Flying clubs, colleges and small development teams want a quadcopter that they can build, crash, repair and fit with their own electronics. We are a specialist maker selling through dealers, who need a boxed frame kit with its drives and wiring, but without battery, flight controller or receiver. The buyer adds those, so their connections must be standard.

It flies outdoors in dry weather. Pupils must tell nose from tail at a distance. They must be able to change a damaged arm with hand tools and no soldering. The receiver and its compass, on a 30 mm base, need a place away from motor currents, yet the craft must pack low with its propellers on.

| Need | Target or limit |
|---|---|
| Class | 450 mm between opposite motors |
| Payload | 960 g |
| Lift of each rotor, full battery (12.6 V) | 10 N |
| Supply | three-cell battery, 11.1 V, 145 × 48 × 30 mm, 400 g, XT60 plug, two 15 mm straps |
| Continuous drive power | 666 W |
| Mass without battery | 847 g at most |
| Payload space below the battery | 120 mm wide, 110 mm high |
| Flight controller | JST GH: ten-way outputs, six-way power; 5 V, 2 A |
| Receiver to wiring with motor current | 150 mm at least |
| Packed height, propellers on | 300 mm at most |
| Level landing, full payload | 1 m/s, nothing bent |
| Knock at the receiver | 10 N sideways |
| Volume | 3,000 a year |
| Works cost | €130, for a shop price near €300 |

# The design

**What the brief asks of the structure**

1. *Take-off mass.* I expect about 966 g for the kit. With 400 g of battery and 960 g of payload that makes 2.33 kg, or 22.8 N. Four rotors at 10 N give 1.75 times that.
2. *Landing.* I assume that foam, legs and plate give 8 mm together while the rotors still carry the weight. The peak is then 2.33 × 1² / 0.008 = 291 N. I design each leg for 150 N.

**Lift within a 450 mm diagonal**

3. *Propellers of 254 mm.* Neighbouring axes are 450/√2 = 318 mm apart, so the discs stay 64 mm apart. A 305 mm propeller would leave 13 mm. One of 279 mm would blow on the centre plates' corners, which begin 134 mm from the axis. One of 203 mm needs a quarter more ideal power for the same lift, because that power goes with 1/diameter.
4. *Direct drive by a bought 880 rpm/V outrunner.* I estimate 13 A at full lift, which is (13 − 0.8) × 9.55/880 = 0.13 N m. The motor gives 0.154 N m at 15 A and 0.208 at 20 A. There is no reducer. The motor's own bearings guide the shaft, and a clip under its base holds the 10 N of lift.
5. *Handed threads.* Anticlockwise propellers have right-hand M6 threads and clockwise ones left-hand, so drive torque tightens both.

**Arms that carry the controllers**

6. *Teardrop tube, 15 × 29 mm.* A 20 A controller measures 52 × 22 × 7 mm. A round tube round it needs at least a 22 mm bore and 23.6 mm outside. Standing on edge in a teardrop, it needs only 15 mm of width under the propeller. A thermal pad passes its heat to the wall, which lies in the wash; between the plates it would have no such cooling.
7. *Wall of 0.8 mm.* Lift bends the tube at the clamp's edge by 10 N × 140 mm = 1.4 N m, about 5 MPa. Vibration matters more. Sideways the arm's stiffness is about 110 N/mm, which with 110 g at the tip gives about 160 Hz. Hover at full payload is near 118 Hz, but full speed comes near 155 Hz.
8. *Dihedral.* The arms rise 5° and the rotor axes lean in by as much, which costs 0.4% of lift.

**Two plates, not one**

9. *Plates 35 mm apart.* One plate could carry the root moment of about 1.6 N m, but only by bending. Two plates turn it into a pair of 45 N forces in their planes, and shelter the power board and its leads.
10. *Lower plate 2 mm, upper 1 mm, both 7075-T6.* The legs decide the lower one. At the inner socket screws, the strip between the side holes is 29 mm wide net. Alone it would see 150 × 59 / (29 × 2²/6) = about 460 MPa; yield is 503. 6061-T6 would bend.
11. *Aluminium, not carbon fibre.* In carbon the plates and arm tubes, about 240 g together, would save about 100 g. The cost aim decides against it, which leaves the mass as a question for the buyer.

**Room below, distance above**

12. *Legs.* The battery lies on two pads under the lower plate, and the payload hangs from four holes outside its width. Struts of 14 × 0.6 mm, splayed 17°, put the skids 222 mm apart. Foam sleeves soften the touchdown.
13. *A folding mast.* A fixed mast of useful height breaks the packing limit. This one stands 167 mm above the upper plate and folds by hand on a 2.5 mm pin; its own weight asks under 0.02 N m. A knurled sleeve screwed down over the fork holds it upright. Nine turns lift the sleeve 11.25 mm; after eight, it would still strike the base's boss on the way down. The mast then lies parallel to an arm, below the propellers; the nearest blades must be turned aside while it swings down.

**Making 3,000 a year**

- Plates: laser-cut and anodised; the lower is tapped for the board. All cuts are flat outlines.
- Arm tubes: an own extrusion in 6063-T6, sawn and drilled. One constant section serves 12,000 arms.
- Root clamps, motor holders, motor plates, leg sockets and tees: moulded in PA6-GF30 with draft; clamps and holders are cored out. The two halves of a tee are alike, so they share a mould. Front fittings are orange and rear ones black, from the same moulds.
- Propellers: PA6-GF30 moulded over a turned nut, then balanced.
- Struts, skids and mast rod: sawn 7075-T6 tube and rod.
- Mast base: milled. Post, sleeve and disc: turned. All 6061-T6.
- End plugs: moulded TPE.
- Foam and battery pads: die-cut. Foam sleeves: sawn from tube.
- Power board: etched and assembled, 2 mm FR4.
- Bought: motors, controllers, connectors, screws, nuts, inserts, spacers, the mast's pin and thermal pads.

**Wiring**

- The battery plug is soldered to the power board and faces aft. Four XT30 outlets feed the arms through 16 AWG pairs, whose slack crosses over the board.
- Phase leads leave each motor outward and turn down into the tube's open end. Red and blue change places on the clockwise arms.
- Each controller's signal pair goes to its own header. A ten-way and a six-way loom come up through the right window for the flight controller.

**Order of assembly and service**

1. Screw the motor to its plate. Put the pads on the controller, plug in the phases and slide it into the tube from the outer end.
2. Close holder and root clamp round the tube, then screw down the motor plate.
3. Fit sockets, battery pads and power board to the lower plate, then the four arms and their plugs.
4. Bring out the looms and fit the upper plate with the mast.
5. Fit the legs and mast disc, test the motors' directions, then spin on the propellers.

To change an arm, remove the upper plate, pull two plugs and undo four screws below. A motor takes longer: its bullet plugs lie inside the tube, so the controller must come out as well.

**Check against the brief**

- Class: met, 450 mm.
- Payload, 960 g: the lift margin is 1.75 on a full battery and about 1.45 at 11.1 V, if each rotor gives its 10 N and 8.3 N; to be tested.
- Lift, 10 N: to be tested.
- Supply: met with the XT60; the 16.5 mm slots take the 15 mm straps, and their rows, 49 mm apart, suit the 48 mm battery. The larger plug asked for under drive power would miss this need unless the buyer changes it.
- Drive power: missed at the battery plug. 15 A a motor is within the 20 A controllers. But the 30 A of the outlets and the 60 A of the battery plug are ratings for short peaks, and four motors take all 60 A. Board and battery need a larger plug, rated for a steady 60 A; the brief names the XT60, so the buyer must agree, and the new plug's room and mass have to be worked out. The heating of the outlets, and of the controllers in their tubes, at 15 A is to be tested.
- Mass: missed, about 966 g against 847, mostly the price of aluminium. Carbon plates and tubes would still leave about 866 g, and such tubes would spread the controllers' heat poorly, so I ask the buyer: apart from what the larger plug and thicker arm walls add, may the kit weigh 966 g, or 866 g at a higher cost if a test shows that the controllers stay cool enough?
- Payload space: met, 131 mm high under the battery and 132 mm between the struts at that height, where they are closest.
- Flight controller: connectors met; the 5 V converter must still be drawn on the board, and the supply under load is to be tested.
- Receiver distance: met with the mast up, at least 168 mm to the supply leads, which stay under the upper plate, and more to the motors' leads. The 35 mm disc takes the 30 mm base.
- Packed height: met, about 270 mm with a blade at its highest.
- Landing: to be tested; the lower plate has little in hand. The assumed 8 mm of give must be worked out first, and the plate made thicker if it comes out smaller.
- Knock: to be tested. The 4 mm rod sees 10 × 133 / 6.3 = 212 MPa. The upper plate under the mast's foot sees more, about 360 MPa if a strip 28 mm wide works alone.
- Nose and tail: the orange front fittings mark the nose; from how far pupils can tell it is to be tested.
- Dry weather: met; without rain the open electrics need no seals.
- Arm change without soldering: met.
- Volume: met; no mould makes over 12,000 pieces a year, about 200 hours at a minute each.
- Works cost: not costed; parts, moulds and assembly must be priced against the €130 before release. Aluminium, the shared tee mould and bought drives serve it.
- Arm vibration: open. The arm's 160 Hz is too near the 155 Hz of full speed, so the tube needs a thicker wall, whose mass has to be added, and then a test at full speed.
- Also to be tested: the steel set screw's effect on the compass above it; a brass screw would remove it.

The model that follows still has the XT60, the 0.8 mm arm walls and the aluminium frame. I won't release it before the larger plug and thicker walls are in, since an overheated plug or a shaking arm could bring the craft down, nor before the buyer has answered on the mass.

design.py (build123d, millimetres) builds the pieces and their assembly, and ends with product, the parts list, where each made piece names the folder of its shop programs. Its other words: bodies: what moves as one, the first standing still; joins: how the copies of a body hold; joints: a tree, each at 0 in the pose drawn; after: joints that move first; holds_by: the pair that keeps a setting, or hand, or load; stops: copies that meet at the end of a range; cables: drawn only; order: each copy with the way it comes from, and how far; show: about six seconds of the product at work; comes_out: pulls right out; carries: the load of its use; yearly: how many are made in a year; spec: the ratings, loads, sizes and flows of such a product; drives: what moves each axis; tools: tool points with their payload; balances: it walks, flies, swims or balances. Part 1 of 2:

FILE: design.py
"""Quadcopter frame kit, 450 class: two plates, four teardrop arms with outrunner drives, skid legs and a folding receiver mast.

+x is forward, between the orange arms. An arm's own frame has its origin on the motor seat, +x outward and +z along the rotor axis.
"""
from math import cos, hypot, radians, sin, sqrt, tan

from build123d import *


# Layout
DIAGONAL = 450  # between opposite propeller seats
ARM_ANGLES = (-45, 45, 135, 225)  # front right, front left, rear left, rear right
BLADE_ANGLES = (95, 105, 83, 96)  # each propeller to its arm
DIHEDRAL = 5  # the arms rise outward, and the rotor axes lean in by as much
PROP_SEAT_Z = 248.5
DRAFT = 1
SLOPE = tan(radians(DRAFT))
SPLIT = 0.1  # half the gap between the halves of a root clamp or tee: they close solid before the tube is hurt
LEAD_IN = 0.3

# Screws and their seats
M2, M2_CLEAR, M2_POCKET, M2_NUT_H = 2, 2.2, 4.1, 1.6
M25, M25_CLEAR, M25_BORE, M25_POCKET, LOCK_NUT_H = 2.5, 2.9, 5, 5.1, 3.5
M3, M3_CLEAR, M3_WIDE = 3, 3.2, 3.4
INSERT_D, INSERT_L, INSERT_HOLE = 3.5, 4, 5.2  # the hole that the insert's sheet asks for; its knurl stands above it and melts in
INSERT_WALL = 1.75

# Centre plates
PLATE_W, PLATE_GAP, LOWER_T = 147, 35, 2
UPPER_T = 1
CORNER_REACH, CORNER_R = 90.5, 3
LOWER_Z = 163
DECK_Z = LOWER_Z + LOWER_T
UPPER_Z = DECK_Z + PLATE_GAP
TOP_Z = UPPER_Z + UPPER_T
WINDOW_D, WINDOW_AT, CENTRE_HOLE_D = 35, 41, 13
SIGHT_D, SIGHT_AT, INDEX_AT = 16, 68.5, 52
STRAP_SLOT, STRAP_PITCH = (21, 2.5), (60, 42)
PAYLOAD_HOLES = [(62 * x, 28 * y) for x in (1, -1) for y in (1, -1)]  # in both plates, outside the battery's width
ACCESSORY_HOLES = [(0, 70), (0, -70), *PAYLOAD_HOLES]
SIDE_HOLE_D, SIDE_HOLE_PITCH = 22, (49.5, 120)
END_HOLE_D, END_HOLE_AT = 24, 56
POINTER_R, LEG_TAB = 3, (31, 158)
BAY_WINDOW, BAY_WINDOW_X, CLAMP_WINDOW = (40, 64, 10), -4, (24, 19, 4)  # under the board and the clamps
BATTERY_SLOT, BATTERY_SLOT_PITCH = (16.5, 2.5), (71, 49)  # for the battery's two 15 mm straps, which cross the deck clear of pins and plugs
GRIP_PAD, PAYLOAD_DROP = (15, 36, 1.5), 40  # the battery lies on two pads under the plate, and the payload hangs below it

# Arm tube
TUBE_W, TUBE_H, TUBE_TIP_R, TUBE_WALL = 15, 29, 2, 0.8
TUBE_Z = -13.5  # centre of its round edge
TUBE_START, TUBE_END = -182, 13
TUBE_R = TUBE_W / 2
TUBE_TIP_Z = TUBE_R + TUBE_TIP_R - TUBE_H
FLANK_R = (TUBE_R**2 + TUBE_TIP_Z**2 - TUBE_TIP_R**2) / (2 * (TUBE_R - TUBE_TIP_R))

# Root clamp
CLAMP_AT, CLAMP_L, CLAMP_W, CLAMP_R = 70, 41, 27, 2
CLAMP_PITCH = (32, 20)
CLAMP_Z = DECK_Z + PLATE_GAP / 2
WALL, POCKET_R = 1.8, 0.6  # of clamps and holders
CROSS_BOLTS = [(7, -0.5), (7, -9)]  # x and z in the clamp; raised to leave the tube an edge round the lower hole
CROSS_SEAT, BOSS_D, BOSS_BLOCK = 8.7, 8.2, (8, 7)
CRUSH_HOLE, CRUSH_BOSS = 5, 6.6  # a sleeve round each cross screw runs through the tube: it takes the preload and keeps the leads off the thread
PEG_PLAY, PEG_PROUD = 0.1, 0.3  # of sleeves and pegs in the tubes' holes
PORT_D, PORT_PITCH = 3, (10, 9)  # four holes at the rim of each sight hole

# Motor holder
HOLDER_SCREW_X, HOLDER_SCREW_Y, COLUMN_R = (-15.5, 12.6), 10, 3
HOLDER_X0, HOLDER_X1 = HOLDER_SCREW_X[0] - COLUMN_R, HOLDER_SCREW_X[1] + COLUMN_R
HOLDER_Y = HOLDER_SCREW_Y + COLUMN_R
MOTOR_PLATE_H, MOTOR_PLATE_TOP, PAD_H, PAD_D, SHAFT_WINDOW, BUTTON_BORE = 4.5, 2.7, 2, 25.4, 8, 6
CHANNEL_W, CHANNEL_AT = 7.6, 7  # air channels through the pad, one under each vent of the motor's base
SHOULDER_Z, WAIST_Z, COLUMN_Z, NUT_Z = -17, -27, -24.5, -20.5
PILOT_D, PILOT_H, PILOT_PLAY = 3.8, 1.5, 0.2  # the motor plate's four collars tie the halves together above the tube
LUG_X, LUG_Z, LUG_R, LUG_Y, LUG_SEAT = (-7, 6.5), -40, 4, 4.8, 2.7
HOLDER_SPLIT = 0.3  # half the gap between its halves: they close at the lugs only, and grip the smallest tube before they meet
PEG_HOLE, PEG_X, PEG_BOSS = 4, 0, 4.4  # a peg of each half keys the holder to the tube

# Motor: a bought and balanced 2216 outrunner, 880 rpm/V; its bearings are left out
MOTOR_D, BASE_D, BASE_H = 28, 27.5, 5
MOUNT_PITCH, MOUNT_TURN = (16, 19), 45  # standard 16 x 19 cross, M3
POST_D, POST_SHOULDER_D, POST_TOP = 10, 11.5, 26.7
BASE_VENTS, BASE_VENT_D, BASE_VENT_AT, BASE_VENT_ARC = (90, 180, 270), 4, 9.5, 22
OUTLET_W, OUTLET_AT = 7, 10
LEAD_Z, LEAD_BEND = 2.5, 5.5  # the phase leads leave well under the turning ring
SHAFT_D, SHAFT_PLAY, SHAFT_Z, CLIP_D, CLIP_T = 3, 0.1, -2.4, 6, 1
STATOR_D, STACK_H, STACK_Z, SLOTS, END_TURNS = 22, 16, 8, 12, 2.4
POLES, MAGNET_T, MAGNET_ARC = 14, 1.5, 21
RING_Z, RING_TOP, RING_BORE = 5.6, 26.5, 26
CAP_Z, CAP_FLOOR = STACK_Z + STACK_H, POST_TOP + 0.5
CAP_BORE, CAP_RIM, CAP_CROWN, CAP_SEAT_D, PROP_Z = 25, 28.4, 30.4, 12, 32
VENTS, VENT_RADII, VENT_R, SPOKE = 8, (6.8, 12.4), 1.4, 1.5
STUD_D, STUD_PITCH, STUD_L = 6, 1, 8  # M6 propeller thread

# Propeller, 10 x 4.5; z from its seat
HUB_D, HUB_H = 14.5, 11
HUB_RELIEF = 0.8  # the propeller seats on its nut's turned face, and the sprue's stub under the hub stays clear of the motor
NUT_D, NUT_CAP_D, NUT_H, NUT_DRILL, NUT_THREAD = 9, 11, 12, 11, 9.5
NUT_GROOVE, NUT_GROOVE_DEPTH = (4, 6), 0.5  # anchors the nut in the hub
TRAILING_EDGE = 0.5  # the thinnest land that the mould fills
# Control points of a round-nosed aerofoil: share of the chord, of the camber and of the thickness
AEROFOIL = [(0, 0, 0), (0, 0, 0.45), (0.2, 1.5, 0.7), (0.95, 0.9, 0.35), (1, 0, 0)]
# radius, leading edge y, trailing edge y, leading edge z, trailing edge z, thickness, camber
BLADE = [(5, 4, -4, 9, 4.6, 3.6, 0), (11, 6.8, -7.6, 9.8, 3.8, 3, 0.3), (19, 9.2, -15, 10.2, 2.4, 2.5, 0.8), (27, 10.3, -18.7, 10.4, 1.7, 2.3, 1.1),
         (36, 10.4, -18, 10.5, 2, 2.1, 1.2), (50, 9.6, -15.6, 10.5, 3.3, 1.9, 1.1), (72, 8.1, -12, 10.4, 5.4, 1.65, 0.9), (95, 6.5, -8.5, 10.2, 7.3, 1.4, 0.6),
         (108, 5.6, -6.5, 10.1, 8.1, 1.3, 0.5), (117, 4.9, -5.2, 10, 8.5, 1.2, 0.4), (123, 3.4, -4.4, 9.8, 8.7, 1.1, 0.3), (127, -0.2, -3.8, 9.3, 8.8, 1, 0.1)]

# Legs
SPLAY, TRACK, LEG_WALL = 17, 222, 2.2
STRUT_D, STRUT_WALL, STRUT_FOOT = 14, 0.6, 7
SKID_D, SKID_WALL, SKID_L = 10, 0.6, 240
SLEEVE_D, SLEEVE_L, SLEEVE_AT, STRETCH = 17, 88, 65, 1
SKID_Z = SLEEVE_D / 2
LEG_L = (LOWER_Z - SKID_Z) / cos(radians(SPLAY))
SOCKET_Y = TRACK / 2 - LEG_L * sin(radians(SPLAY))
SOCKET_L, SOCKET_PLAY, SLIT_W, SLIT_L = 21, 0.05, 1.6, 14
STRUT_SEAT, SEAT_BORE = 4, 11  # the strut's square end stands on a square shoulder, so the leg goes in either way round
FLANGE_T, FLANGE_EAR, SOCKET_SCREW_X, SOCKET_SCREW_Y = 4.2, 3.5, 12, (-12, 11.5)
PINCH_AT = (-12, -16.8)  # inboard of the strut and along it
KEY_AT, KEY_HOLE, KEY_BOSS = -10.5, 2.7, 10.4  # a screw through socket and strut squares the skid and keeps the leg in
TEE_H, TEE_SCREW_X, TEE_SCREW_Z = 28, 12.5, 8
TEE_PEG_Z, SKID_PEG_HOLE = 18, 3  # pegs key the tee to the strut and centre the skid
PLUG_HEAD, PLUG_L, PLUG_GRIP, PLUG_BARB = 2.5, 8, 0.4, 0.2

# Mast: it folds on a pin when its sleeve is screwed up. Heights are from the upper plate, but MAST_TOP is from the floor
MAST_X, MAST_TOP = 56, 368
FOOT_CIRCLE, FOOT_ARM, FOOT_T, FOOT_BOSS_D, FOOT_H, FOOT_BLEND = 28, 6.5, 3, 14, 7, 2.2
MOUNT_H, MAST_CONE, MAST_NECK_D = 34, 12, 8
FORK_D, FORK_GAP, FORK_TOP, TONGUE_T = 8.5, 3.2, 13.5, 3
PIVOT_Z, PIN_D, PIN_L, PIN_PRESS, PIVOT_PLAY = 10.5, 2.5, 8, 0.02, 0.1
TONGUE_R = PIVOT_Z - FOOT_H - PIVOT_PLAY / 2
MAST_THREAD, MAST_PITCH, POST_THREAD = 10, 1.25, (18, 24)
FOLD_TURNS, OFF_TURNS = 9, 14  # of the sleeve, until it clears the fork and until it leaves its thread
POST_NECK_D, NECK_HOLE, MAST_SOCKET, LOCK_TAP, LOCK_DRILL = 6.2, 6.4, 14, 19, 21
ROD_D, ROD_HOLE = 4, 4.1
DISC_D, DISC_T, DISC_HUB_D, DISC_H, DISC_SOCKET, DISC_SET_Z = 35, 2, 10, 9, 7, 3.5
ROD_Z = TOP_Z + MOUNT_H - MAST_SOCKET
ROD_L = MAST_TOP - DISC_H + DISC_SOCKET - ROD_Z

# Electrics
BOARD_X, BOARD_W, BOARD_T, BOARD_R, SPACER_H = (-69, 25), 38, 2, 3, 4
BOARD_SCREW_X, BOARD_SCREW_Y = (-48, 21), 15
BOARD_Z = DECK_Z + SPACER_H
XT30_X, XT30_Y, XT30_PITCH, XT30_H, XT30_PIN = 7.5, 11, 5, 5.2, 1.9  # AMASS XT30PW
XT30_SHOULDER, XT30_NOSE, XT30_PLUG_L = 8, 6, 14
XT30_CONTACT, CONTACT_GRIP = 2, 0.04
XT30_LEGS, XT30_LEG_D = [(-5.5, 5), (5.5, 5)], 1
XT60_AT, XT60_SIZE, XT60_PITCH, XT60_PIN, XT60_BACK = (-60, 10), (15.5, 14.3, 8.2), 7.2, 2.7, 2  # AMASS XT60PW
XT60_LEGS, XT60_LEG = [(-6.75, 6), (6.75, 6)], (1.7, 0.6)
HEADER_AT, HEADER_STEP, HEADER_ROWS = (-60, -3.6), 3.8, (0, 2, 1, 3)  # the row of each arm's plug: the autopilots' Quad X order is front right, rear left, front left, rear right
HEADER_PITCH, HEADER_PIN, HEADER_HOLE, HEADER_REACH = 2.54, 0.64, 1, 6
SERVO_PLUG = (7.6, 2.6, 14)
GH_PITCH, GH_SOCKET, GH_PLUG, GH_MATED = 1.25, (4.5, 4.25, 4.05), (2.5, 2.4, 5.7), 7.3  # JST GH; first sizes are over the outer ways
PULSE_WAYS, PULSE_AT, FEED_WAYS, FEED_AT = 10, (-39, -6.5), 6, (-39, 8.5)  # output and power ports of the Pixhawk connector standard
ESC_SIZE, ESC_AT, SHRINK_WALL = (52, 22, 7), (-62, 1, -19), 0.4
ESC_TILT = 7  # its heat spreader lies along the tube's flank
SPREADER, SPREADER_X = (26, 14), 2
BULLET_PITCH, BULLET_L, BULLET_D = 6, 11, 4.6  # 3.5 mm bullets in their sleeves
HEAT_PAD, HEAT_PAD_Z, HEAT_PAD_PRESS = (26, 10, 2), 1.5, 0.1
PAD_SIZE, PAD_Z, PAD_SQUEEZE = (40, 5, 6), 5, 1.4

LOW = (Align.CENTER, Align.CENTER, Align.MIN)
HIGH = (Align.CENTER, Align.CENTER, Align.MAX)


def across(y):
    """The plane at that y, drawn in x and z; its normal is -y."""
    return Plane.XZ.offset(-y)


def turned(profile):
    """A solid of revolution about z from (radius, z) corners."""
    with BuildPart() as body:
        with BuildSketch(Plane.XZ):
            Polygon(*profile, align=None)
        revolve(axis=Axis.Z)
    return body.part


def teardrop(grow=0.0):
    """The arm's section about the centre of its round edge, grown all round."""
    nose, tip, flank = TUBE_R + grow, TUBE_TIP_R + grow, FLANK_R + grow
    way = Vector(FLANK_R - TUBE_R, TUBE_TIP_Z).normalized()
    x, y = tip * way.X, TUBE_TIP_Z + tip * way.Y
    with BuildSketch() as section:
        with BuildLine():
            ThreePointArc((-nose, 0), (0, nose), (nose, 0))
            RadiusArc((nose, 0), (x, y), flank)
            ThreePointArc((x, y), (0, TUBE_TIP_Z - tip), (-x, y))
            RadiusArc((-x, y), (-nose, 0), flank)
        make_face()
    return section.sketch


def tube_room(start, end, grow=0.0):
    """The teardrop along an arm, in the arm's frame."""
    with BuildPart() as room:
        with BuildSketch(Plane.YZ.offset(start)):
            with Locations((0, TUBE_Z)):
                add(teardrop(grow))
        extrude(amount=end - start)
    return room.part


def fastener_seat(floor, top, nut):
    """The room for a cross screw along y: its clearance hole, and from floor outward a counterbore or a nut pocket."""
    with BuildPart() as seat:
        with BuildSketch(across(floor)):
            if nut:
                RegularPolygon(M25_POCKET / 2, 6, major_radius=False, rotation=30)
            else:
                Circle(M25_BORE / 2)
        extrude(amount=floor - top, taper=-DRAFT)
        with BuildSketch(across(floor)):
            Circle(M25_CLEAR / 2)
        extrude(amount=floor)
    return seat.part


def peg(hole, surface, wall):
    """Stands along y from a saddle into a hole in a tube's wall."""
    r, root, tip = (hole - PEG_PLAY) / 2, surface + LEAD_IN, surface - wall - PEG_PROUD
    return Rot(-90, 0, 0) * turned([(0, tip), (r - LEAD_IN, tip), (r - (root - tip) * SLOPE, tip + LEAD_IN), (r, root), (0, root)])


# Places
SEAT = Pos(DIAGONAL / 2, 0, PROP_SEAT_Z) * Rot(0, -DIHEDRAL, 0) * Pos(0, 0, -PROP_Z)
CLAMP = Pos(CLAMP_AT, 0, CLAMP_Z)
ARM_IN_CLAMP = CLAMP.inverse() * SEAT
ARMS = [Rot(0, 0, a) * SEAT for a in ARM_ANGLES]
CLAMPS = [Rot(0, 0, a) * CLAMP for a in ARM_ANGLES]
ROTORS = [arm * Rot(0, 0, a) for arm, a in zip(ARMS, BLADE_ANGLES)]
SOCKETS = [Rot(0, 0, a) * Pos(0, SOCKET_Y, LOWER_Z) for a in (180, 0)]
STRUT_AXIS = Rot(SPLAY, 0, 0)
TEES = [socket * STRUT_AXIS * Pos(0, 0, -LEG_L) for socket in SOCKETS]
MAST_FOOT = Pos(MAST_X, 0, TOP_Z) * Rot(0, 0, 45)
CLAMP_SCREWS = [(x * CLAMP_PITCH[0] / 2, y * CLAMP_PITCH[1] / 2) for x in (-1, 1) for y in (1, -1)]
CORNER_SCREWS = [tuple((clamp * Pos(x, y)).position)[:2] for clamp in CLAMPS for x, y in CLAMP_SCREWS]
TUBE_BOLTS = [tuple((ARM_IN_CLAMP.inverse() * Pos(x, 0, z)).position) for x, z in CROSS_BOLTS]
HOLDER_SCREWS = [(x, y * HOLDER_SCREW_Y) for x in HOLDER_SCREW_X for y in (1, -1)]
MOTOR_SCREWS = [tuple((Rot(0, 0, MOUNT_TURN + 90 * k) * Pos(MOUNT_PITCH[1 - k % 2] / 2, 0)).position)[:2] for k in range(4)]
SOCKET_SCREWS = [(x * SOCKET_SCREW_X, y) for x in (-1, 1) for y in SOCKET_SCREW_Y]
LEG_SCREWS = [tuple((socket * Pos(x, y)).position)[:2] for socket in SOCKETS for x, y in SOCKET_SCREWS]
FOOT_SCREWS = [tuple((Rot(0, 0, 45 + 90 * k) * Pos(FOOT_CIRCLE / 2, 0)).position)[:2] for k in range(4)]
MAST_SCREWS = [tuple((MAST_FOOT * Pos(x, y)).position)[:2] for x, y in FOOT_SCREWS]
BOARD_SCREWS = [(x, y * BOARD_SCREW_Y) for x in BOARD_SCREW_X for y in (-1, 1)]
# One outlet for each arm, across the board from it, so that its lead has slack
OUTLETS = [Rot(0, 0, turn) * Pos(x * XT30_X, XT30_Y) for turn, x in ((0, 1), (180, -1), (180, 1), (0, -1))]
INLET = Pos(XT60_AT) * Rot(0, 0, 90)
HEADERS = [Pos(HEADER_AT) * Pos(0, -row * HEADER_STEP) for row in HEADER_ROWS]
PULSE_PORT, FEED_PORT = Pos(PULSE_AT) * Rot(0, 0, -90), Pos(FEED_AT) * Rot(0, 0, 90)


def plate_outline():
    with BuildSketch() as outline:
        Rectangle(PLATE_W, PLATE_W)
        Rectangle(2 * CORNER_REACH, 2 * CORNER_REACH, rotation=45, mode=Mode.INTERSECT)
        fillet(outline.vertices(), CORNER_R)
    return outline.sketch


def make_upper_plate():
    with BuildPart() as plate:
        with BuildSketch():
            add(plate_outline())
            with PolarLocations(WINDOW_AT, 3, 90, 270):
                Circle(WINDOW_D / 2, mode=Mode.SUBTRACT)
            with PolarLocations(SIGHT_AT, 4, 45):
                Circle(SIGHT_D / 2, mode=Mode.SUBTRACT)
            Circle(CENTRE_HOLE_D / 2, mode=Mode.SUBTRACT)
            with GridLocations(*STRAP_PITCH, 2, 2):
                SlotOverall(*STRAP_SLOT, mode=Mode.SUBTRACT)
        extrude(amount=UPPER_T)
        with Locations(*CORNER_SCREWS, *MAST_SCREWS, *ACCESSORY_HOLES):
            Hole(M25_CLEAR / 2)
        with PolarLocations(INDEX_AT, 4, 45):
            Hole(M3_CLEAR / 2)
    return plate.part


def make_lower_plate():
    with BuildPart() as plate:
        with BuildSketch() as outline:
            add(plate_outline())
            with Locations((PLATE_W / 2, 0)):
                Circle(POINTER_R)  # marks the nose
            RectangleRounded(*LEG_TAB, CORNER_R)
            fillet([v for v in outline.vertices() if abs(max(abs(v.X), abs(v.Y)) - PLATE_W / 2) < 0.01 and min(abs(v.X), abs(v.Y)) < LEG_TAB[0]], 2)
            with GridLocations(*SIDE_HOLE_PITCH, 2, 2):
                Circle(SIDE_HOLE_D / 2, mode=Mode.SUBTRACT)
            with PolarLocations(END_HOLE_AT, 2):
                Circle(END_HOLE_D / 2, mode=Mode.SUBTRACT)
            with Locations((BAY_WINDOW_X, 0)):
                RectangleRounded(*BAY_WINDOW, mode=Mode.SUBTRACT)
            with PolarLocations(CLAMP_AT, 4, 45):
                RectangleRounded(*CLAMP_WINDOW, mode=Mode.SUBTRACT)
            with GridLocations(*BATTERY_SLOT_PITCH, 2, 2):
                SlotOverall(*BATTERY_SLOT, mode=Mode.SUBTRACT)
        extrude(amount=LOWER_T)
        with Locations(*CORNER_SCREWS, *LEG_SCREWS, *PAYLOAD_HOLES):
            Hole(M25_CLEAR / 2)
        with Locations(*BOARD_SCREWS):
            Hole(M3 / 2)  # tapped
    return plate.part


def make_arm_tube():
    with BuildPart() as tube:
        add(tube_room(TUBE_START, TUBE_END))
        add(tube_room(TUBE_START, TUBE_END, -TUBE_WALL), mode=Mode.SUBTRACT)
        with Locations(*TUBE_BOLTS):
            Cylinder(CRUSH_HOLE / 2, 2 * TUBE_W, rotation=(90, 0, 0), mode=Mode.SUBTRACT)
        with Locations((PEG_X, 0, TUBE_Z)):
            Cylinder(PEG_HOLE / 2, 2 * TUBE_W, rotation=(90, 0, 0), mode=Mode.SUBTRACT)
    return tube.part


def clamp_block():
    """The outside of a root clamp's left half."""
    x, y = CLAMP_L / 2, CLAMP_W / 2
    with BuildPart() as block:
        with BuildSketch() as plan:
            Polygon((-x, SPLIT), (x, SPLIT), (x - y * SLOPE, y), (y * SLOPE - x, y), align=None)
            fillet(plan.vertices().group_by(Axis.Y)[-1], CLAMP_R)
        extrude(amount=PLATE_GAP / 2, both=True)
    return block.part


def clamp_pocket():
    """What is cored out of it, round four insert bosses and the cross screws' rib."""
    floor = CLAMP_W / 2 - WALL
    with BuildPart() as pocket:
        with BuildSketch(across(0)):
            Rectangle(CLAMP_L - 2 * WALL - 0.6, PLATE_GAP - 2 * WALL)
        extrude(amount=-floor, taper=DRAFT)
        fillet([edge for edge in pocket.edges() if edge.center().Y > 1], POCKET_R)
        with BuildSketch(across((CLAMP_PITCH[1] - INSERT_D) / 2 - INSERT_WALL)):
            with GridLocations(CLAMP_L - BOSS_BLOCK[0], PLATE_GAP - BOSS_BLOCK[1], 2, 2):
                RectangleRounded(*BOSS_BLOCK, 1)
        extrude(amount=-floor, taper=-DRAFT, mode=Mode.SUBTRACT)
        with BuildSketch(across(0)):
            with Locations((CROSS_BOLTS[0][0], 0)):
                Rectangle(0.7 * WALL, PLATE_GAP)
        extrude(amount=-CLAMP_W / 2, taper=-DRAFT / 2, mode=Mode.SUBTRACT)
        (x, top), (_, bottom) = CROSS_BOLTS
        with BuildSketch(across(0)):
            with Locations((x, top), (x, bottom)):
                Circle(CRUSH_BOSS / 2)
        extrude(amount=-CLAMP_W / 2, taper=-DRAFT, mode=Mode.SUBTRACT)
        with BuildSketch(across(CROSS_SEAT - WALL)):
            with Locations((x, (top + bottom) / 2)):
                SlotCenterToCenter(top - bottom, BOSS_D, rotation=90)
        extrude(amount=-floor, taper=-DRAFT, mode=Mode.SUBTRACT)
    return pocket.part


def clamp_holes():
    """In the face for the upper plate: two for inserts, and two ports."""
    with BuildPart() as holes:
        with Locations(*[(x, y, PLATE_GAP / 2) for x, y in CLAMP_SCREWS[::2]]):
            Cylinder(INSERT_D / 2, INSERT_HOLE, align=HIGH)
        with Locations((SIGHT_AT - CLAMP_AT, PORT_PITCH[1] / 2, PLATE_GAP / 2)):
            with GridLocations(PORT_PITCH[0], 0, 2, 1):
                Cylinder(PORT_D / 2, WALL + LEAD_IN, align=HIGH)
    return holes.part


def clamp_half(nuts):
    with BuildPart() as half:
        add(clamp_block())
        add(clamp_pocket(), mode=Mode.SUBTRACT)
        add(ARM_IN_CLAMP * tube_room(TUBE_START - CLAMP_L, TUBE_END), mode=Mode.SUBTRACT)
        with BuildSketch(across(TUBE_R)):
            with Locations(*CROSS_BOLTS):
                Circle((CRUSH_HOLE - PEG_PLAY) / 2)
        extrude(amount=TUBE_R - SPLIT, taper=DRAFT / 2)
        with Locations(*[(x, 0, z) for x, z in CROSS_BOLTS]):
            add(fastener_seat(CROSS_SEAT, CLAMP_W / 2, nuts), mode=Mode.SUBTRACT)
        add([clamp_holes(), mirror(clamp_holes(), Plane.XY, mode=Mode.PRIVATE)], mode=Mode.SUBTRACT)
    return half.part


def make_root_clamp_left():
    return clamp_half(nuts=True)


def make_root_clamp_right():
    return mirror(clamp_half(nuts=False), Plane.XZ)


def holder_block():
    """The outside of a motor holder's left half: a sleeve with shoulders, two screw columns and two pinch lugs."""
    waist = sqrt((FLANK_R + WALL) ** 2 - (WAIST_Z - TUBE_Z) ** 2) - FLANK_R + TUBE_R
    keel = TUBE_Z + TUBE_TIP_Z - TUBE_TIP_R - WALL
    flare = HOLDER_SCREW_Y * SLOPE
    with BuildPart() as block:
        with BuildSketch(Plane.YZ.offset(HOLDER_X0 - 1)):
            with Locations((0, TUBE_Z)):
                add(teardrop(WALL))
            Polygon((0, 0), (0, WAIST_Z), (waist, WAIST_Z), (HOLDER_Y, SHOULDER_Z), (HOLDER_Y, 0), align=None)
        extrude(amount=HOLDER_X1 - HOLDER_X0 + 2)
        with BuildSketch(Plane.XY.offset(COLUMN_Z)):
            for x in HOLDER_SCREW_X:
                with Locations((x, HOLDER_SCREW_Y)):
                    Circle(COLUMN_R)
                Polygon((x - COLUMN_R - flare, 0), (x + COLUMN_R + flare, 0), (x + COLUMN_R, HOLDER_SCREW_Y), (x - COLUMN_R, HOLDER_SCREW_Y), align=None)
        extrude(amount=-COLUMN_Z)
        with BuildSketch(Plane.XY.offset(-MOTOR_PLATE_H)):
            add(holder_plan())
        extrude(amount=2 * keel, mode=Mode.INTERSECT)
        with BuildSketch(across(0)):
            with Locations(*[(x, LUG_Z + LUG_R) for x in LUG_X]):
                SlotCenterToCenter(2 * LUG_R, 2 * LUG_R, rotation=90)
        extrude(amount=-LUG_Y, taper=DRAFT)
        split(bisect_by=across(HOLDER_SPLIT), keep=Keep.BOTTOM)
    return block.part


def holder_plan():
    """The holder's outline from above; its ends have the halves' draft."""
    x0, x1, y, flare = HOLDER_X0, HOLDER_X1, HOLDER_SCREW_Y, HOLDER_SCREW_Y * SLOPE
    with BuildSketch() as plan:
        with BuildLine():
            Line((x1 + flare, 0), (x1, y))
            RadiusArc((x1, y), (x1 - COLUMN_R, HOLDER_Y), -COLUMN_R)
            Line((x1 - COLUMN_R, HOLDER_Y), (x0 + COLUMN_R, HOLDER_Y))
            RadiusArc((x0 + COLUMN_R, HOLDER_Y), (x0, y), -COLUMN_R)
            Line((x0, y), (x0 - flare, 0))
            mirror(about=Plane.XZ)
        make_face()
    return plan.sketch


def holder_pocket():
    """What is cored out of the shoulder between the end walls."""
    x0, x1 = HOLDER_X0 + WALL, HOLDER_SCREW_X[1] - COLUMN_R
    top, floor = -MOTOR_PLATE_H - WALL, HOLDER_Y - WALL
    with BuildPart() as pocket:
        with BuildSketch(Plane.YZ.offset(x0)):
            Polygon((0, top), (0, WAIST_Z + 1), (floor - TUBE_R, WAIST_Z + 1.2), (floor, SHOULDER_Z + 0.6), (floor, top - floor * SLOPE), align=None)
        extrude(amount=x1 - x0)
        with BuildSketch():
            column = HOLDER_SCREW_X[0] + COLUMN_R
            Polygon((x0, 0), (x1, 0), (x1 - 0.3, HOLDER_Y), (column + 0.2, HOLDER_Y), (column, TUBE_R - 0.5), (x0 + 0.2, TUBE_R - 0.5), align=None)
        extrude(amount=WAIST_Z, mode=Mode.INTERSECT)
        fillet([edge for edge in pocket.edges() if edge.center().Y > floor - 0.1], POCKET_R)
        with BuildSketch(across(0)):
            with Locations((PEG_X, TUBE_Z)):
                Circle(PEG_BOSS / 2)
        extrude(amount=-HOLDER_Y, taper=-DRAFT, mode=Mode.SUBTRACT)
    return pocket.part


def column_hole():
    """A pilot's seat and the screw's way through a column, with the draft of their pin."""
    seat, floor = (PILOT_D + PILOT_PLAY) / 2, -MOTOR_PLATE_H - PILOT_H - LEAD_IN
    return turned([(0, 0), (seat, 0), (seat, -MOTOR_PLATE_H), (seat - PILOT_H * SLOPE, floor), (M2_CLEAR / 2 + 0.6 * SLOPE * (floor - COLUMN_Z), floor), (M2_CLEAR / 2, COLUMN_Z), (0, COLUMN_Z)])


def holder_half(nuts):
    corner = M2_POCKET / sqrt(3)
    with BuildPart() as half:
        add(holder_block())
        add(holder_pocket(), mode=Mode.SUBTRACT)
        add(tube_room(TUBE_START, TUBE_END), mode=Mode.SUBTRACT)
        add(tube_room(TUBE_END, HOLDER_X1 + 1, -TUBE_WALL), mode=Mode.SUBTRACT)  # way for the motor leads; its step stops the tube
        add(Pos(PEG_X, 0, TUBE_Z) * peg(PEG_HOLE, TUBE_R, TUBE_WALL))
        with Locations(*[(x, 0, LUG_Z) for x in LUG_X]):
            add(fastener_seat(LUG_SEAT, HOLDER_Y, nuts), mode=Mode.SUBTRACT)
        with BuildSketch(Plane.XY.offset(NUT_Z - 0.2)):  # nut slots
            with Locations(*HOLDER_SCREWS[::2]):
                w = M2_POCKET / 2
                Polygon((0, -corner), (w, -corner / 2), (w + 0.1, COLUMN_R + 1), (-w - 0.1, COLUMN_R + 1), (-w, -corner / 2), align=None)
        extrude(amount=M2_NUT_H + 0.2, mode=Mode.SUBTRACT)
        with Locations(*HOLDER_SCREWS[::2]):
            add(column_hole(), mode=Mode.SUBTRACT)
    return half.part


def make_holder_left():
    return holder_half(nuts=True)


def make_holder_right():
    return mirror(holder_half(nuts=False), Plane.XZ)


def make_motor_plate():
    with BuildPart() as plate:
        with BuildSketch(Plane.XY.offset(-MOTOR_PLATE_H)):
            with Locations(((HOLDER_X0 + HOLDER_X1) / 2, 0)):
                RectangleRounded(HOLDER_X1 - HOLDER_X0, 2 * HOLDER_Y, COLUMN_R)
        extrude(amount=MOTOR_PLATE_H - PAD_H, taper=DRAFT)
        with BuildSketch():
            Circle(PAD_D / 2)
            for turn in BASE_VENTS:
                with PolarLocations(CHANNEL_AT + PAD_D / 2, 1, turn):
                    RectangleRounded(PAD_D, CHANNEL_W, 1, mode=Mode.SUBTRACT)
        extrude(amount=-PAD_H)
        with BuildSketch(Plane.XY.offset(-MOTOR_PLATE_H)):
            with Locations(*HOLDER_SCREWS):
                Circle(PILOT_D / 2)
        extrude(amount=-PILOT_H, taper=DRAFT)
        with Locations(*HOLDER_SCREWS):
            Hole(M2_CLEAR / 2)
        with Locations(*[Pos(x, y, -MOTOR_PLATE_H) * Rot(180, 0, 0) for x, y in MOTOR_SCREWS]):
            CounterBoreHole(M3_WIDE / 2, BUTTON_BORE / 2, MOTOR_PLATE_H - MOTOR_PLATE_TOP)
        Hole(SHAFT_WINDOW / 2)
    return plate.part


def make_motor_base():
    r, bore, c = BASE_D / 2, (SHAFT_D + SHAFT_PLAY) / 2, LEAD_IN
    with BuildPart() as base:
        add(turned([(bore, 0), (r - c, 0), (r, c), (r, BASE_H - c), (r - c, BASE_H), (POST_SHOULDER_D / 2, BASE_H), (POST_SHOULDER_D / 2, STACK_Z), (POST_D / 2, STACK_Z),
                    (POST_D / 2, POST_TOP), (bore, POST_TOP)]))
        with BuildSketch():
            for middle in BASE_VENTS:
                SlotArc(CenterArc((0, 0), BASE_VENT_AT, middle - BASE_VENT_ARC / 2, BASE_VENT_ARC, mode=Mode.PRIVATE), BASE_VENT_D)
            with Locations((OUTLET_AT + BASE_D / 4, 0)):
                SlotCenterToCenter(BASE_D / 2, OUTLET_W)  # outlet for the leads
        extrude(amount=BASE_H, mode=Mode.SUBTRACT)
        with Locations(*MOTOR_SCREWS):
            Cylinder(M3 / 2, BASE_H, align=LOW, mode=Mode.SUBTRACT)
    return base.part


def cap_vent():
    """One window between two spokes."""
    with BuildSketch() as vent:
        Circle(VENT_RADII[1])
        Circle(VENT_RADII[0], mode=Mode.SUBTRACT)
        apex, spread = SPOKE / 2 / sin(radians(180 / VENTS)), MOTOR_D * tan(radians(180 / VENTS))
        Polygon((apex, 0), (apex + MOTOR_D, -spread), (apex + MOTOR_D, spread), align=None, mode=Mode.INTERSECT)
        fillet(vent.vertices(), VENT_R)
    return vent.sketch


def make_bell_cap():
    """With the shaft, its clip and the solid propeller stud."""
    r, spigot, shaft, clip, stud, top = MOTOR_D / 2, RING_BORE / 2, SHAFT_D / 2, CLIP_D / 2, STUD_D / 2, PROP_Z + STUD_L
    with BuildPart() as cap:
        add(turned([(0, CAP_FLOOR), (CAP_BORE / 2, CAP_FLOOR), (CAP_BORE / 2, CAP_Z), (spigot, CAP_Z), (spigot, RING_TOP), (r, RING_TOP), (r, CAP_RIM - 0.6), (r - 0.6, CAP_RIM),
                    (CAP_SEAT_D / 2, CAP_CROWN), (CAP_SEAT_D / 2, PROP_Z), (stud, PROP_Z), (stud, top - STUD_PITCH / 2), (stud - STUD_PITCH / 2, top), (0, top)]))
        with BuildSketch(Plane.XY.offset(CAP_FLOOR)):
            with PolarLocations(0, VENTS):
                add(cap_vent())
        extrude(amount=PROP_Z - CAP_FLOOR, mode=Mode.SUBTRACT)
        add(turned([(0, SHAFT_Z), (shaft, SHAFT_Z), (shaft, -CLIP_T), (clip, -CLIP_T), (clip, -SHAFT_PLAY), (shaft, -SHAFT_PLAY), (shaft, CAP_FLOOR), (0, CAP_FLOOR)]))
    return cap.part


def make_flux_ring():
    """With its fourteen magnets."""
    with BuildPart() as magnet:
        with BuildSketch(Plane.XZ):
            with Locations(((RING_BORE - MAGNET_T) / 2, STACK_Z + STACK_H / 2)):
                Rectangle(MAGNET_T, STACK_H)
        revolve(axis=Axis.Z, revolution_arc=MAGNET_ARC)
    with BuildPart() as ring:
        add(Pos(0, 0, RING_Z) * make_ring(RING_BORE, MOTOR_D, RING_TOP - RING_Z))
        with PolarLocations(0, POLES):
            add(magnet.part)
    return ring.part


def make_stator_stack():
    with BuildPart() as stack:
        with BuildSketch(Plane.XY.offset(STACK_Z)):
            Circle(STATOR_D / 2)
            Circle(STATOR_D / 2 - 0.8, mode=Mode.SUBTRACT)
            with PolarLocations(STATOR_D / 2, SLOTS, 180 / SLOTS):
                Rectangle(3, 1.4, mode=Mode.SUBTRACT)
            with PolarLocations(8.3, SLOTS):
                Rectangle(4.2, 1.8)
            Circle(6.4)
            Circle(POST_D / 2, mode=Mode.SUBTRACT)
        extrude(amount=STACK_H)
    return stack.part


def make_stator_winding():
    """Twelve coils, the ring of wire that links them, and the lead-out."""
    low = STACK_Z - END_TURNS
    with BuildPart() as coil:
        for x, width in ((6.6, 3.1), (10, 4.9)):
            with BuildSketch(Plane.YZ.offset(x)):
                with Locations((0, STACK_Z + STACK_H / 2)):
                    RectangleRounded(width, STACK_H + 2 * END_TURNS, 0.45 * width)
        loft(ruled=True)
        with Locations((8.3, 0, STACK_Z)):
            Box(5, 1.8, STACK_H, align=LOW, mode=Mode.SUBTRACT)
    with BuildPart() as winding:
        with PolarLocations(0, SLOTS):
            add(coil.part)
        with BuildSketch(Plane.XY.offset(low - 0.2)):
            Circle(7.8)
            Circle(6.2, mode=Mode.SUBTRACT)
        extrude(amount=1.4)
        with Locations((8.7, 0, LEAD_Z - 1)):
            Box(1.6, 5.4, low + 1.5 - LEAD_Z, align=LOW)
    return winding.part


def make_ring(bore, outside, height):
    with BuildPart() as ring:
        with BuildSketch():
            Circle(outside / 2)
            Circle(bore / 2, mode=Mode.SUBTRACT)
        extrude(amount=height)
    return ring.part


def blade_face(row, side):
    """Control points of a section's upper (1) or lower (-1) face, from the nose to the trailing edge."""
    radius, y0, y1, z0, z1, thick, camber = row
    return [Vector(radius, y0 + (y1 - y0) * s, z0 + (z1 - z0) * s + camber * arch + side * (thick * full + TRAILING_EDGE * s / 2)) for s, arch, full in AEROFOIL]


def nut_groove():
    r, (low, high) = NUT_D / 2, NUT_GROOVE
    return [(r, low), (r - NUT_GROOVE_DEPTH, low), (r - NUT_GROOVE_DEPTH, high), (r, high)]


def make_hub_nut():
    """Knurled, and tapped M6 from below; its flange is the cap on the hub."""
    r, cap, bore = NUT_D / 2, NUT_CAP_D / 2, STUD_D / 2
    tap = bore - STUD_PITCH / 2
    return turned([(bore, 0), (r, 0), *nut_groove(), (r, HUB_H), (cap, HUB_H), (cap, NUT_H - LEAD_IN), (cap - LEAD_IN, NUT_H), (0, NUT_H),
                   (0, NUT_DRILL), (tap, NUT_DRILL), (tap, NUT_THREAD), (bore, NUT_THREAD)])


def make_propeller_ccw():
    """Each one is balanced on its nut by scraping the heavier blade's underside"""
    sections = []
    for row in BLADE:
        upper, lower = blade_face(row, 1), blade_face(row, -1)
        sections.append(Wire([Edge.make_bezier(*upper), Edge.make_line(upper[-1], lower[-1]), Edge.make_bezier(*lower[::-1])]))
    r, waist, bore = HUB_D / 2, (BLADE[0][3] + BLADE[0][4]) / 2, NUT_D / 2
    with BuildPart() as propeller:
        add(turned([(bore, HUB_RELIEF), (r - 0.6, HUB_RELIEF), (r - 0.2, HUB_RELIEF + 0.4), (r, waist), (r - 0.2, HUB_H - 0.8), (r - 1, HUB_H), (bore, HUB_H), *nut_groove()[::-1]]))
        with PolarLocations(0, 2):
            add(Solid.make_loft(sections))
    return propeller.part


def make_propeller_cw():
    return mirror(make_propeller_ccw(), Plane.XZ)


def socket_bore():
    """The strut's room under its shoulder, and the pinch slit with its round end."""
    with BuildPart() as bore:
        with BuildSketch(Plane.XY.offset(SLIT_L - SOCKET_L)):
            with Locations((0, PINCH_AT[0])):
                Rectangle(SLIT_W, STRUT_D)
        extrude(amount=-3 * SOCKET_L, taper=-DRAFT)
        fillet(bore.edges().group_by(Axis.Z)[-1].filter_by(Axis.Y), 0.45 * SLIT_W)
        with Locations((0, 0, -STRUT_SEAT)):
            Cylinder((STRUT_D + SOCKET_PLAY) / 2, 3 * SOCKET_L, align=HIGH)
        Cylinder(SEAT_BORE / 2, SOCKET_L)
    return STRUT_AXIS * bore.part


def socket_moulding():
    x, (y0, y1) = SOCKET_SCREW_X + FLANGE_EAR, SOCKET_SCREW_Y
    y0, y1, lean = y0 - FLANGE_EAR, y1 + FLANGE_EAR, x * SLOPE
    pinch, key = (STRUT_AXIS * Pos(0, *PINCH_AT)).position, (STRUT_AXIS * Pos(0, 0, KEY_AT)).position
    with BuildPart() as socket:
        with BuildSketch() as flange:
            Polygon((x, y0), (x, y1), (0, y1 + lean), (-x, y1), (-x, y0), (0, y0 - lean), align=None)
            fillet([v for v in flange.vertices() if abs(v.X) > 1], FLANGE_EAR)
            with Locations(*[(side * SIDE_HOLE_PITCH[0] / 2, SIDE_HOLE_PITCH[1] / 2 - SOCKET_Y) for side in (-1, 1)]):
                Circle(SIDE_HOLE_D / 2, mode=Mode.SUBTRACT)
        extrude(amount=-FLANGE_T - lean)
        with BuildSketch(Plane.XZ):
            Polygon((0, -FLANGE_T - lean), (x, -FLANGE_T), (x, 0), (-x, 0), (-x, -FLANGE_T), align=None)
        extrude(amount=SOCKET_L, both=True, mode=Mode.INTERSECT)
        with Locations(STRUT_AXIS):
            Cylinder(STRUT_D / 2 + LEG_WALL, 2 * SOCKET_L)
        with BuildSketch(Plane.YZ):
            with Locations(Location((pinch.Y, pinch.Z), SPLAY) * Pos(LUG_R / 2, 0)):
                SlotCenterToCenter(LUG_R, 2 * LUG_R)
        extrude(amount=LUG_Y, both=True, taper=DRAFT)
        with BuildSketch(Plane.YZ):
            with Locations((key.Y, key.Z)):
                Circle(BOSS_D / 2)
        extrude(amount=KEY_BOSS, both=True, taper=DRAFT)
        split(bisect_by=Plane.XY, keep=Keep.BOTTOM)
        add(socket_bore(), mode=Mode.SUBTRACT)
        for turn, nut in ((90, False), (-90, True)):
            add(Pos(pinch) * Rot(0, 0, turn) * fastener_seat(LUG_SEAT, LUG_Y, nut), mode=Mode.SUBTRACT)
            add(Pos(key) * Rot(0, 0, turn) * fastener_seat(CROSS_SEAT, KEY_BOSS, nut), mode=Mode.SUBTRACT)
    return socket.part


def make_leg_socket():
    with BuildPart() as socket:
        add(socket_moulding())
        with Locations(*SOCKET_SCREWS):
            Hole(INSERT_D / 2, FLANGE_T + 1)
    return socket.part


def make_strut():
    with BuildPart() as strut:
        with Locations((0, 0, STRUT_FOOT)):
            add(make_ring(STRUT_D - 2 * STRUT_WALL, STRUT_D, LEG_L - STRUT_SEAT - STRUT_FOOT))
        with Locations((0, 0, LEG_L + KEY_AT)):
            Cylinder(KEY_HOLE / 2, 2 * STRUT_D, rotation=(0, 90, 0), mode=Mode.SUBTRACT)
        with Locations((0, 0, TEE_PEG_Z)):
            Cylinder(PEG_HOLE / 2, 2 * STRUT_D, rotation=(90, 0, 0), mode=Mode.SUBTRACT)
    return strut.part


def tee_room():
    with BuildPart() as room:
        Cylinder(SKID_D / 2, 4 * TEE_H, rotation=(0, 90, 0))
        with Locations((0, 0, STRUT_FOOT)):
            Cylinder(STRUT_D / 2, 2 * TEE_H, align=LOW)
    return room.part


def make_tee_half():
    """Two alike, face to face, clamp strut and skid; each has a counterbore and a nut pocket."""
    reach = TEE_SCREW_X + LUG_R + 0.5
    with BuildPart() as half:
        Cylinder(SKID_D / 2 + LEG_WALL, 2 * reach + 2, rotation=(0, 90, 0))
        add(turned([(0, 2), (STRUT_D / 2 - 3, 2), (STRUT_D / 2 + LEG_WALL, STRUT_FOOT - 0.5), (STRUT_D / 2 + LEG_WALL, TEE_H + 1), (0, TEE_H + 1)]))
        with BuildSketch(across(0)) as ears:
            Polygon((0.5 - reach, 0), (reach - 0.5, 0), (reach - 0.5, TEE_SCREW_Z + LUG_R), (0.5 - reach, TEE_SCREW_Z + LUG_R), align=None)
            fillet(ears.vertices().group_by(Axis.Y)[-1], LUG_R)
        extrude(amount=-LUG_Y, taper=DRAFT)
        with BuildSketch(across(0)):
            Polygon((-reach, -SKID_D), (reach, -SKID_D), (reach, TEE_H), (-reach, TEE_H), align=None)
        extrude(amount=-STRUT_D, taper=DRAFT, mode=Mode.INTERSECT)
        split(bisect_by=across(SPLIT), keep=Keep.BOTTOM)
        add(tee_room(), mode=Mode.SUBTRACT)
        add([peg(SKID_PEG_HOLE, SKID_D / 2, SKID_WALL), Pos(0, 0, TEE_PEG_Z) * peg(PEG_HOLE, STRUT_D / 2, STRUT_WALL)])
        for x, nut in ((TEE_SCREW_X, False), (-TEE_SCREW_X, True)):
            with Locations((x, 0, TEE_SCREW_Z)):
                add(fastener_seat(LUG_SEAT, STRUT_D, nut), mode=Mode.SUBTRACT)
    return half.part


def make_skid():
    with BuildPart() as skid:
        add(make_ring(SKID_D - 2 * SKID_WALL, SKID_D, SKID_L))
        with Locations((0, 0, SKID_L / 2)):
            Cylinder(SKID_PEG_HOLE / 2, 2 * SKID_D, rotation=(90, 0, 0), mode=Mode.SUBTRACT)
    return skid.part


def make_foam_sleeve():
    return make_ring(SKID_D - STRETCH, SLEEVE_D, SLEEVE_L)


def make_skid_plug():
    r, shank = SKID_D / 2, SKID_D / 2 - SKID_WALL + PLUG_GRIP / 2
    return turned([(0, 0), (shank - 1.8, 0), (shank - 1.6, -PLUG_L), (shank - 0.6, -PLUG_L), (shank - 0.1 + PLUG_BARB, 2 - PLUG_L), (shank - 0.1, 2.4 - PLUG_L), (shank, 0),
                   (r, 0), (r - 0.1, PLUG_HEAD - 0.6), (r - 0.7, PLUG_HEAD), (0, PLUG_HEAD)])


def mast_base_outline():
    with BuildSketch() as cross:
        for turn in (45, -45):
            SlotCenterToCenter(FOOT_CIRCLE, FOOT_ARM, rotation=turn)
        Circle(FOOT_BOSS_D / 2 + 0.5)
        fillet([v for v in cross.vertices() if hypot(v.X, v.Y) < FOOT_CIRCLE / 3 and min(abs(v.X), abs(v.Y)) > 0.1], FOOT_BLEND)
    return cross.sketch


def make_mast_base():
    """The fork opens along x, between the feet."""
    with BuildPart() as base:
        extrude(mast_base_outline(), amount=FOOT_T)
        Cylinder(FOOT_BOSS_D / 2, FOOT_H, align=LOW)
        Cylinder(FORK_D / 2, FORK_TOP, align=LOW)
        with Locations((0, 0, FOOT_H)):
            Box(FOOT_BOSS_D, FORK_GAP, FORK_TOP, align=LOW, mode=Mode.SUBTRACT)
        with Locations((0, 0, PIVOT_Z)):
            Cylinder((PIN_D - PIN_PRESS) / 2, FOOT_BOSS_D, rotation=(90, 0, 0), mode=Mode.SUBTRACT)
        with Locations(*FOOT_SCREWS):
            Hole(M25_CLEAR / 2)
    return base.part


def make_mast_post():
    """The knuckle: a round-ended tongue for the fork, the sleeve's thread, and a neck for the rod."""
    r, neck, hole, c = MAST_THREAD / 2, POST_NECK_D / 2, ROD_HOLE / 2, MAST_PITCH / 2
    (low, high), floor = POST_THREAD, MOUNT_H - MAST_SOCKET
    with BuildPart() as post:
        with Locations((0, 0, PIVOT_Z)):
            Sphere(TONGUE_R)
            Cylinder(TONGUE_R, low - PIVOT_Z, align=LOW)
            Cylinder((PIN_D + PIVOT_PLAY) / 2, MAST_THREAD, rotation=(90, 0, 0), mode=Mode.SUBTRACT)
        Box(MAST_THREAD, TONGUE_T, low, align=LOW, mode=Mode.INTERSECT)
        add(turned([(0, low), (r, low), (r, high - c), (r - c, high), (neck, high), (neck, MOUNT_H - LEAD_IN), (neck - LEAD_IN, MOUNT_H), (hole, MOUNT_H), (hole, floor), (0, floor)]))
    return post.part


def make_mast_sleeve():
    """Knurled. Screwed down, it covers the fork and its rim bears on the base's boss, which holds the mast upright."""
    r, thread, neck, height = FOOT_BOSS_D / 2, MAST_THREAD / 2, NECK_HOLE / 2, MOUNT_H - FOOT_H
    tap = thread - MAST_PITCH / 2
    return turned([(thread, 0), (r - LEAD_IN, 0), (r, LEAD_IN), (r, height - MAST_CONE), (MAST_NECK_D / 2, height), (neck, height), (neck, LOCK_DRILL), (tap, LOCK_DRILL), (tap, LOCK_TAP), (thread, LOCK_TAP)])


def make_mast_pin():
    r, c = PIN_D / 2, PIN_D / 10
    return turned([(0, 0), (r - c, 0), (r, c), (r, PIN_L - c), (r - c, PIN_L), (0, PIN_L)])


def make_mast_rod():
    with BuildPart() as rod:
        Cylinder(ROD_D / 2, ROD_L, align=LOW)
    return rod.part


def make_mast_disc():
    r, hub, hole, c = DISC_D / 2, DISC_HUB_D / 2, ROD_HOLE / 2, LEAD_IN
    with BuildPart() as disc:
        add(turned([(hole, 0), (hub - c, 0), (hub, c), (hub, DISC_H - DISC_T), (r - c, DISC_H - DISC_T), (r, DISC_H - DISC_T + c), (r, DISC_H - c), (r - c, DISC_H), (0, DISC_H),
                    (0, DISC_SOCKET), (hole, DISC_SOCKET)]))
        with BuildSketch(Plane.YZ):
            with Locations((0, DISC_SET_Z)):
                Circle(M3 / 2)  # set screw
        extrude(amount=-hub, mode=Mode.SUBTRACT)
    return disc.part


def board_outline():
    with BuildSketch() as outline:
        with Locations((sum(BOARD_X) / 2, 0)):
            RectangleRounded(BOARD_X[1] - BOARD_X[0], BOARD_W, BOARD_R)
    return outline.sketch


def make_power_board():
    with BuildPart() as board:
        with BuildSketch():
            add(board_outline())
            with Locations(INLET):
                with Locations(*XT60_LEGS):
                    SlotOverall(*XT60_LEG, rotation=90, mode=Mode.SUBTRACT)
        extrude(amount=BOARD_T)
        with Locations(*BOARD_SCREWS):
            Hole(M3_CLEAR / 2)
        with Locations(*OUTLETS):
            with GridLocations(XT30_PITCH, 0, 2, 1):
                Hole(XT30_PIN / 2)
            with Locations(*XT30_LEGS):
                Hole(XT30_LEG_D / 2)
        with Locations(INLET):
            with GridLocations(XT60_PITCH, 0, 2, 1):
                Hole(XT60_PIN / 2)
        with Locations(*HEADERS):
            with GridLocations(HEADER_PITCH, 0, 3, 1):
                Hole(HEADER_HOLE / 2)
    return board.part


def keyed(width, height):
    """The section of an XT plug: two corners are cut, so that it goes in one way only."""
    with BuildSketch() as section:
        Rectangle(width, height)
        chamfer(section.vertices().group_by(Axis.X)[0], height / 4)
    return section.sketch


def make_xt30_socket():
    """On the board's top face, between its pins; it opens toward +y."""
    axis = Plane.XZ.shift_origin((0, 0, XT30_H / 2))
    with BuildPart() as socket:
        extrude(axis.offset(-4) * keyed(9.9, XT30_H), amount=4 - XT30_SHOULDER)
        with BuildSketch(axis.offset(-XT30_SHOULDER)):
            add(keyed(8.8, XT30_H - 1.2))
            with GridLocations(XT30_PITCH, 0, 2, 1):
                Circle(XT30_CONTACT / 2, mode=Mode.SUBTRACT)
        extrude(amount=-XT30_NOSE)
        for x in (-XT30_PITCH / 2, XT30_PITCH / 2):
            with Locations((x, 1.7, XT30_H / 2)):
                Box(2.4, 5.4, 2.4)
            with Locations((x, 0, XT30_H / 2)):
                Cylinder(XT30_PIN / 2 - 0.05, XT30_H / 2 + BOARD_T + 1, align=HIGH)
        with Locations(*XT30_LEGS):
            Box(2, 2, XT30_H / 2, align=LOW)
            Cylinder(XT30_LEG_D / 2 - 0.1, BOARD_T + 1, align=HIGH)
    return socket.part

def make_xt30_plug():
    axis = Plane.XZ.shift_origin((0, 0, XT30_H / 2)).offset(-XT30_SHOULDER)
    with BuildPart() as plug:
        extrude(axis * keyed(10.2, XT30_H), amount=3 - XT30_PLUG_L)
        with BuildSketch(axis):
            add(keyed(8.8, XT30_H - 1.2))
            with GridLocations(XT30_PITCH, 0, 2, 1):
                Circle((XT30_CONTACT + CONTACT_GRIP) / 2, mode=Mode.SUBTRACT)  # leaves its two sprung pins
        extrude(amount=-XT30_NOSE, mode=Mode.SUBTRACT)
        with BuildSketch(axis.offset(3 - XT30_PLUG_L)):
            with GridLocations(XT30_PITCH, 0, 2, 1):
                Circle(1.8)
        extrude(amount=-3)
    return plug.part


def make_xt60_plug():
    """On the board's top face, between its pins; it opens toward +y."""
    width, length, height = XT60_SIZE
    axis = Plane.XZ.shift_origin((0, 0, height / 2)).offset(-XT60_BACK)
    with BuildPart() as plug:
        extrude(axis * keyed(width, height), amount=-length)
        extrude(axis.offset(-length) * keyed(width - 2, height - 1.8), amount=length / 2, mode=Mode.SUBTRACT)
        with BuildSketch(axis.offset(2 * XT60_BACK - 0.2)):
            with GridLocations(XT60_PITCH, 0, 2, 1):
                Circle(1.75)
        extrude(amount=1 - length - 2 * XT60_BACK)
        with Locations((0, 0, height / 2)):
            with GridLocations(XT60_PITCH, 0, 2, 1):
                Cylinder(XT60_PIN / 2 - 0.05, height / 2 + BOARD_T + 1, align=HIGH)
        with Locations(*[(x, y, height / 4) for x, y in XT60_LEGS]):
            Box(XT60_LEG[1] - 0.2, XT60_LEG[0] - 0.5, height / 4 + BOARD_T + 1, align=HIGH)
    return plug.part


def make_header():
    """Three square pins in their bar, on the board's top face."""
    with BuildPart() as header:
        Box(3 * HEADER_PITCH, HEADER_PITCH, HEADER_PITCH, align=LOW)
        with Locations((0, 0, -BOARD_T - 1)):
            with GridLocations(HEADER_PITCH, 0, 3, 1):
                Box(HEADER_PIN, HEADER_PIN, BOARD_T + 1 + HEADER_PITCH + HEADER_REACH, align=LOW)
    return header.part


def make_servo_plug():
    """Its mouth is down; its contacts grip the pins."""
    with BuildPart() as plug:
        Box(*SERVO_PLUG, align=LOW)
        chamfer(plug.edges().filter_by(Axis.X).group_by(Axis.Y)[0].sort_by(Axis.Z)[0], LEAD_IN)
        with GridLocations(HEADER_PITCH, 0, 3, 1):
            Box(HEADER_PIN - CONTACT_GRIP, HEADER_PIN - CONTACT_GRIP, HEADER_REACH + 1, align=LOW, mode=Mode.SUBTRACT)
    return plug.part


def make_gh_socket(ways):
    """On the board's top face, opening upward."""
    row = (ways - 1) * GH_PITCH
    with BuildPart() as socket:
        Box(row + GH_SOCKET[0], *GH_SOCKET[1:], align=LOW)
        with Locations((0, 0, GH_MATED - GH_PLUG[2])):
            Box(row + GH_PLUG[0] - CONTACT_GRIP, GH_PLUG[1] - CONTACT_GRIP, GH_PLUG[2], align=LOW, mode=Mode.SUBTRACT)
    return socket.part


def make_gh_plug(ways):
    """Its lead enters at the origin, from above; the latch on its back keys it."""
    row = (ways - 1) * GH_PITCH
    with BuildPart() as plug:
        Box(row + GH_PLUG[0], *GH_PLUG[1:], align=HIGH)
        with Locations((0, GH_PLUG[1] / 2, 0)):
            Box(row / 2, GH_PLUG[1], GH_MATED - GH_SOCKET[2] - LEAD_IN, align=HIGH)
    return plug.part


def make_esc_board():
    """Standing on edge: six transistors under a bare heat spreader, the processor, a capacitor inboard and three bullet sockets outboard."""
    length, width, height = ESC_SIZE
    with BuildPart() as esc:
        with Locations((1, 0, 0)):
            Box(length - 22, 1.2, width - 2 * SHRINK_WALL - 0.2)
        with Locations(*[(x, 1.2, z) for x in (4, 11) for z in (-6, 0, 6)]):
            Box(6, 1.2, 5)
        with Locations((-6, -1.1, 0)):
            Box(5, 1, 5)
        with BuildSketch(across(height / 2)):
            with Locations((SPREADER_X, 0)):
                Rectangle(*SPREADER)
        extrude(amount=height / 2 - 1.8)
        with Locations((6 - length / 2, 0, -4)):
            Cylinder(3, 12.4, rotation=(0, 90, 0))
        with Locations((6 - length / 2, 0, 4)):
            Box(12.4, 3, 7)  # supply and signal leads' ends
        with Locations(*[(length / 2 - 5.5, 0, k * BULLET_PITCH) for k in (-1, 0, 1)]):
            Cylinder(BULLET_D / 2, 11, rotation=(0, 90, 0))
        with Locations(*[(length / 2 - 3, 0, k * BULLET_PITCH) for k in (-1, 0, 1)]):
            Cylinder(1.75, 6, rotation=(0, 90, 0), mode=Mode.SUBTRACT)
    return esc.part


def make_esc_sleeve():
    length, width, height = ESC_SIZE
    with BuildPart() as sleeve:
        with BuildSketch(Plane.YZ):
            SlotOverall(width, height, rotation=90)
            SlotOverall(width - 2 * SHRINK_WALL, height - 2 * SHRINK_WALL, rotation=90, mode=Mode.SUBTRACT)
        extrude(amount=length / 2 - 2, both=True)
        with BuildSketch(across(0)):
            with Locations((SPREADER_X, 0)):
                Rectangle(*SPREADER)
        extrude(amount=-height, mode=Mode.SUBTRACT)
    return sleeve.part


def make_bullet():
    return turned([(0, -5.8), (1.4, -5.8), (1.75, -5.2), (1.75, 0), (BULLET_D / 2, 0), (BULLET_D / 2, BULLET_L - 3), (1.3, BULLET_L), (0, BULLET_L)])


def make_pad(length, width, thickness):
    with BuildPart() as pad:
        with BuildSketch():
            RectangleRounded(length, width, 1)
        extrude(amount=thickness)
    return pad.part


def make_foam_pad():
    return make_pad(*PAD_SIZE)


def make_heat_pad():
    """As it lies, squeezed between the heat spreader and the tube; in the arm's frame."""
    with BuildPart() as pad:
        add(ESC * Pos(SPREADER_X, ESC_SIZE[2] / 2, HEAT_PAD_Z) * TO_LEFT * make_pad(*HEAT_PAD))
        add(tube_room(TUBE_START, TUBE_END, HEAT_PAD_PRESS - TUBE_WALL), mode=Mode.INTERSECT)
    return pad.part


def make_battery_pad():
    return make_pad(*GRIP_PAD)


def make_screw(d, length, head_d, head_h, key, button=False):
    """Socket screw; the origin is on the face that bears."""
    r, h = d / 2, head_d / 2
    head = [(h, 0.25), (0.9 * h, 0.4 * head_h), (0.45 * h, head_h)] if button else [(h, head_h - 0.2), (h - 0.2, head_h)]
    with BuildPart() as screw:
        add(turned([(0, -length), (r - 0.3, -length), (r, 0.3 - length), (r, 0), (h, 0), *head, (0, head_h)]))
        with BuildSketch(Plane.XY.offset(head_h)):
            RegularPolygon(key / 2, 6, major_radius=False)
        extrude(amount=-0.55 * head_h, mode=Mode.SUBTRACT)
    return screw.part


def make_set_screw(length):
    with BuildPart() as screw:
        add(turned([(0, -length), (M3 / 2 - 0.35, -length), (M3 / 2, 0.35 - length), (M3 / 2, 0), (0, 0)]))
        with BuildSketch():
            RegularPolygon(0.75, 6, major_radius=False)
        extrude(amount=-1.2, mode=Mode.SUBTRACT)
    return screw.part


def make_nut(d, flats, height, locking_height=None):
    """A locking nut has a collar with a nylon ring above its hexagon."""
    with BuildPart() as nut:
        with BuildSketch():
            RegularPolygon(flats / 2, 6, major_radius=False, rotation=30)
            Circle(d / 2, mode=Mode.SUBTRACT)
        extrude(amount=height)
        if locking_height:
            add(turned([(d / 2, height), (0.47 * flats, height), (0.4 * flats, locking_height), (d / 2, locking_height)]))
    return nut.part


FLIP = Rot(180, 0, 0)
TO_RIGHT, TO_LEFT = Rot(90, 0, 0), Rot(-90, 0, 0)  # turn +z toward -y and +y
ALONG = Rot(0, 90, 0)  # turns +z toward +x
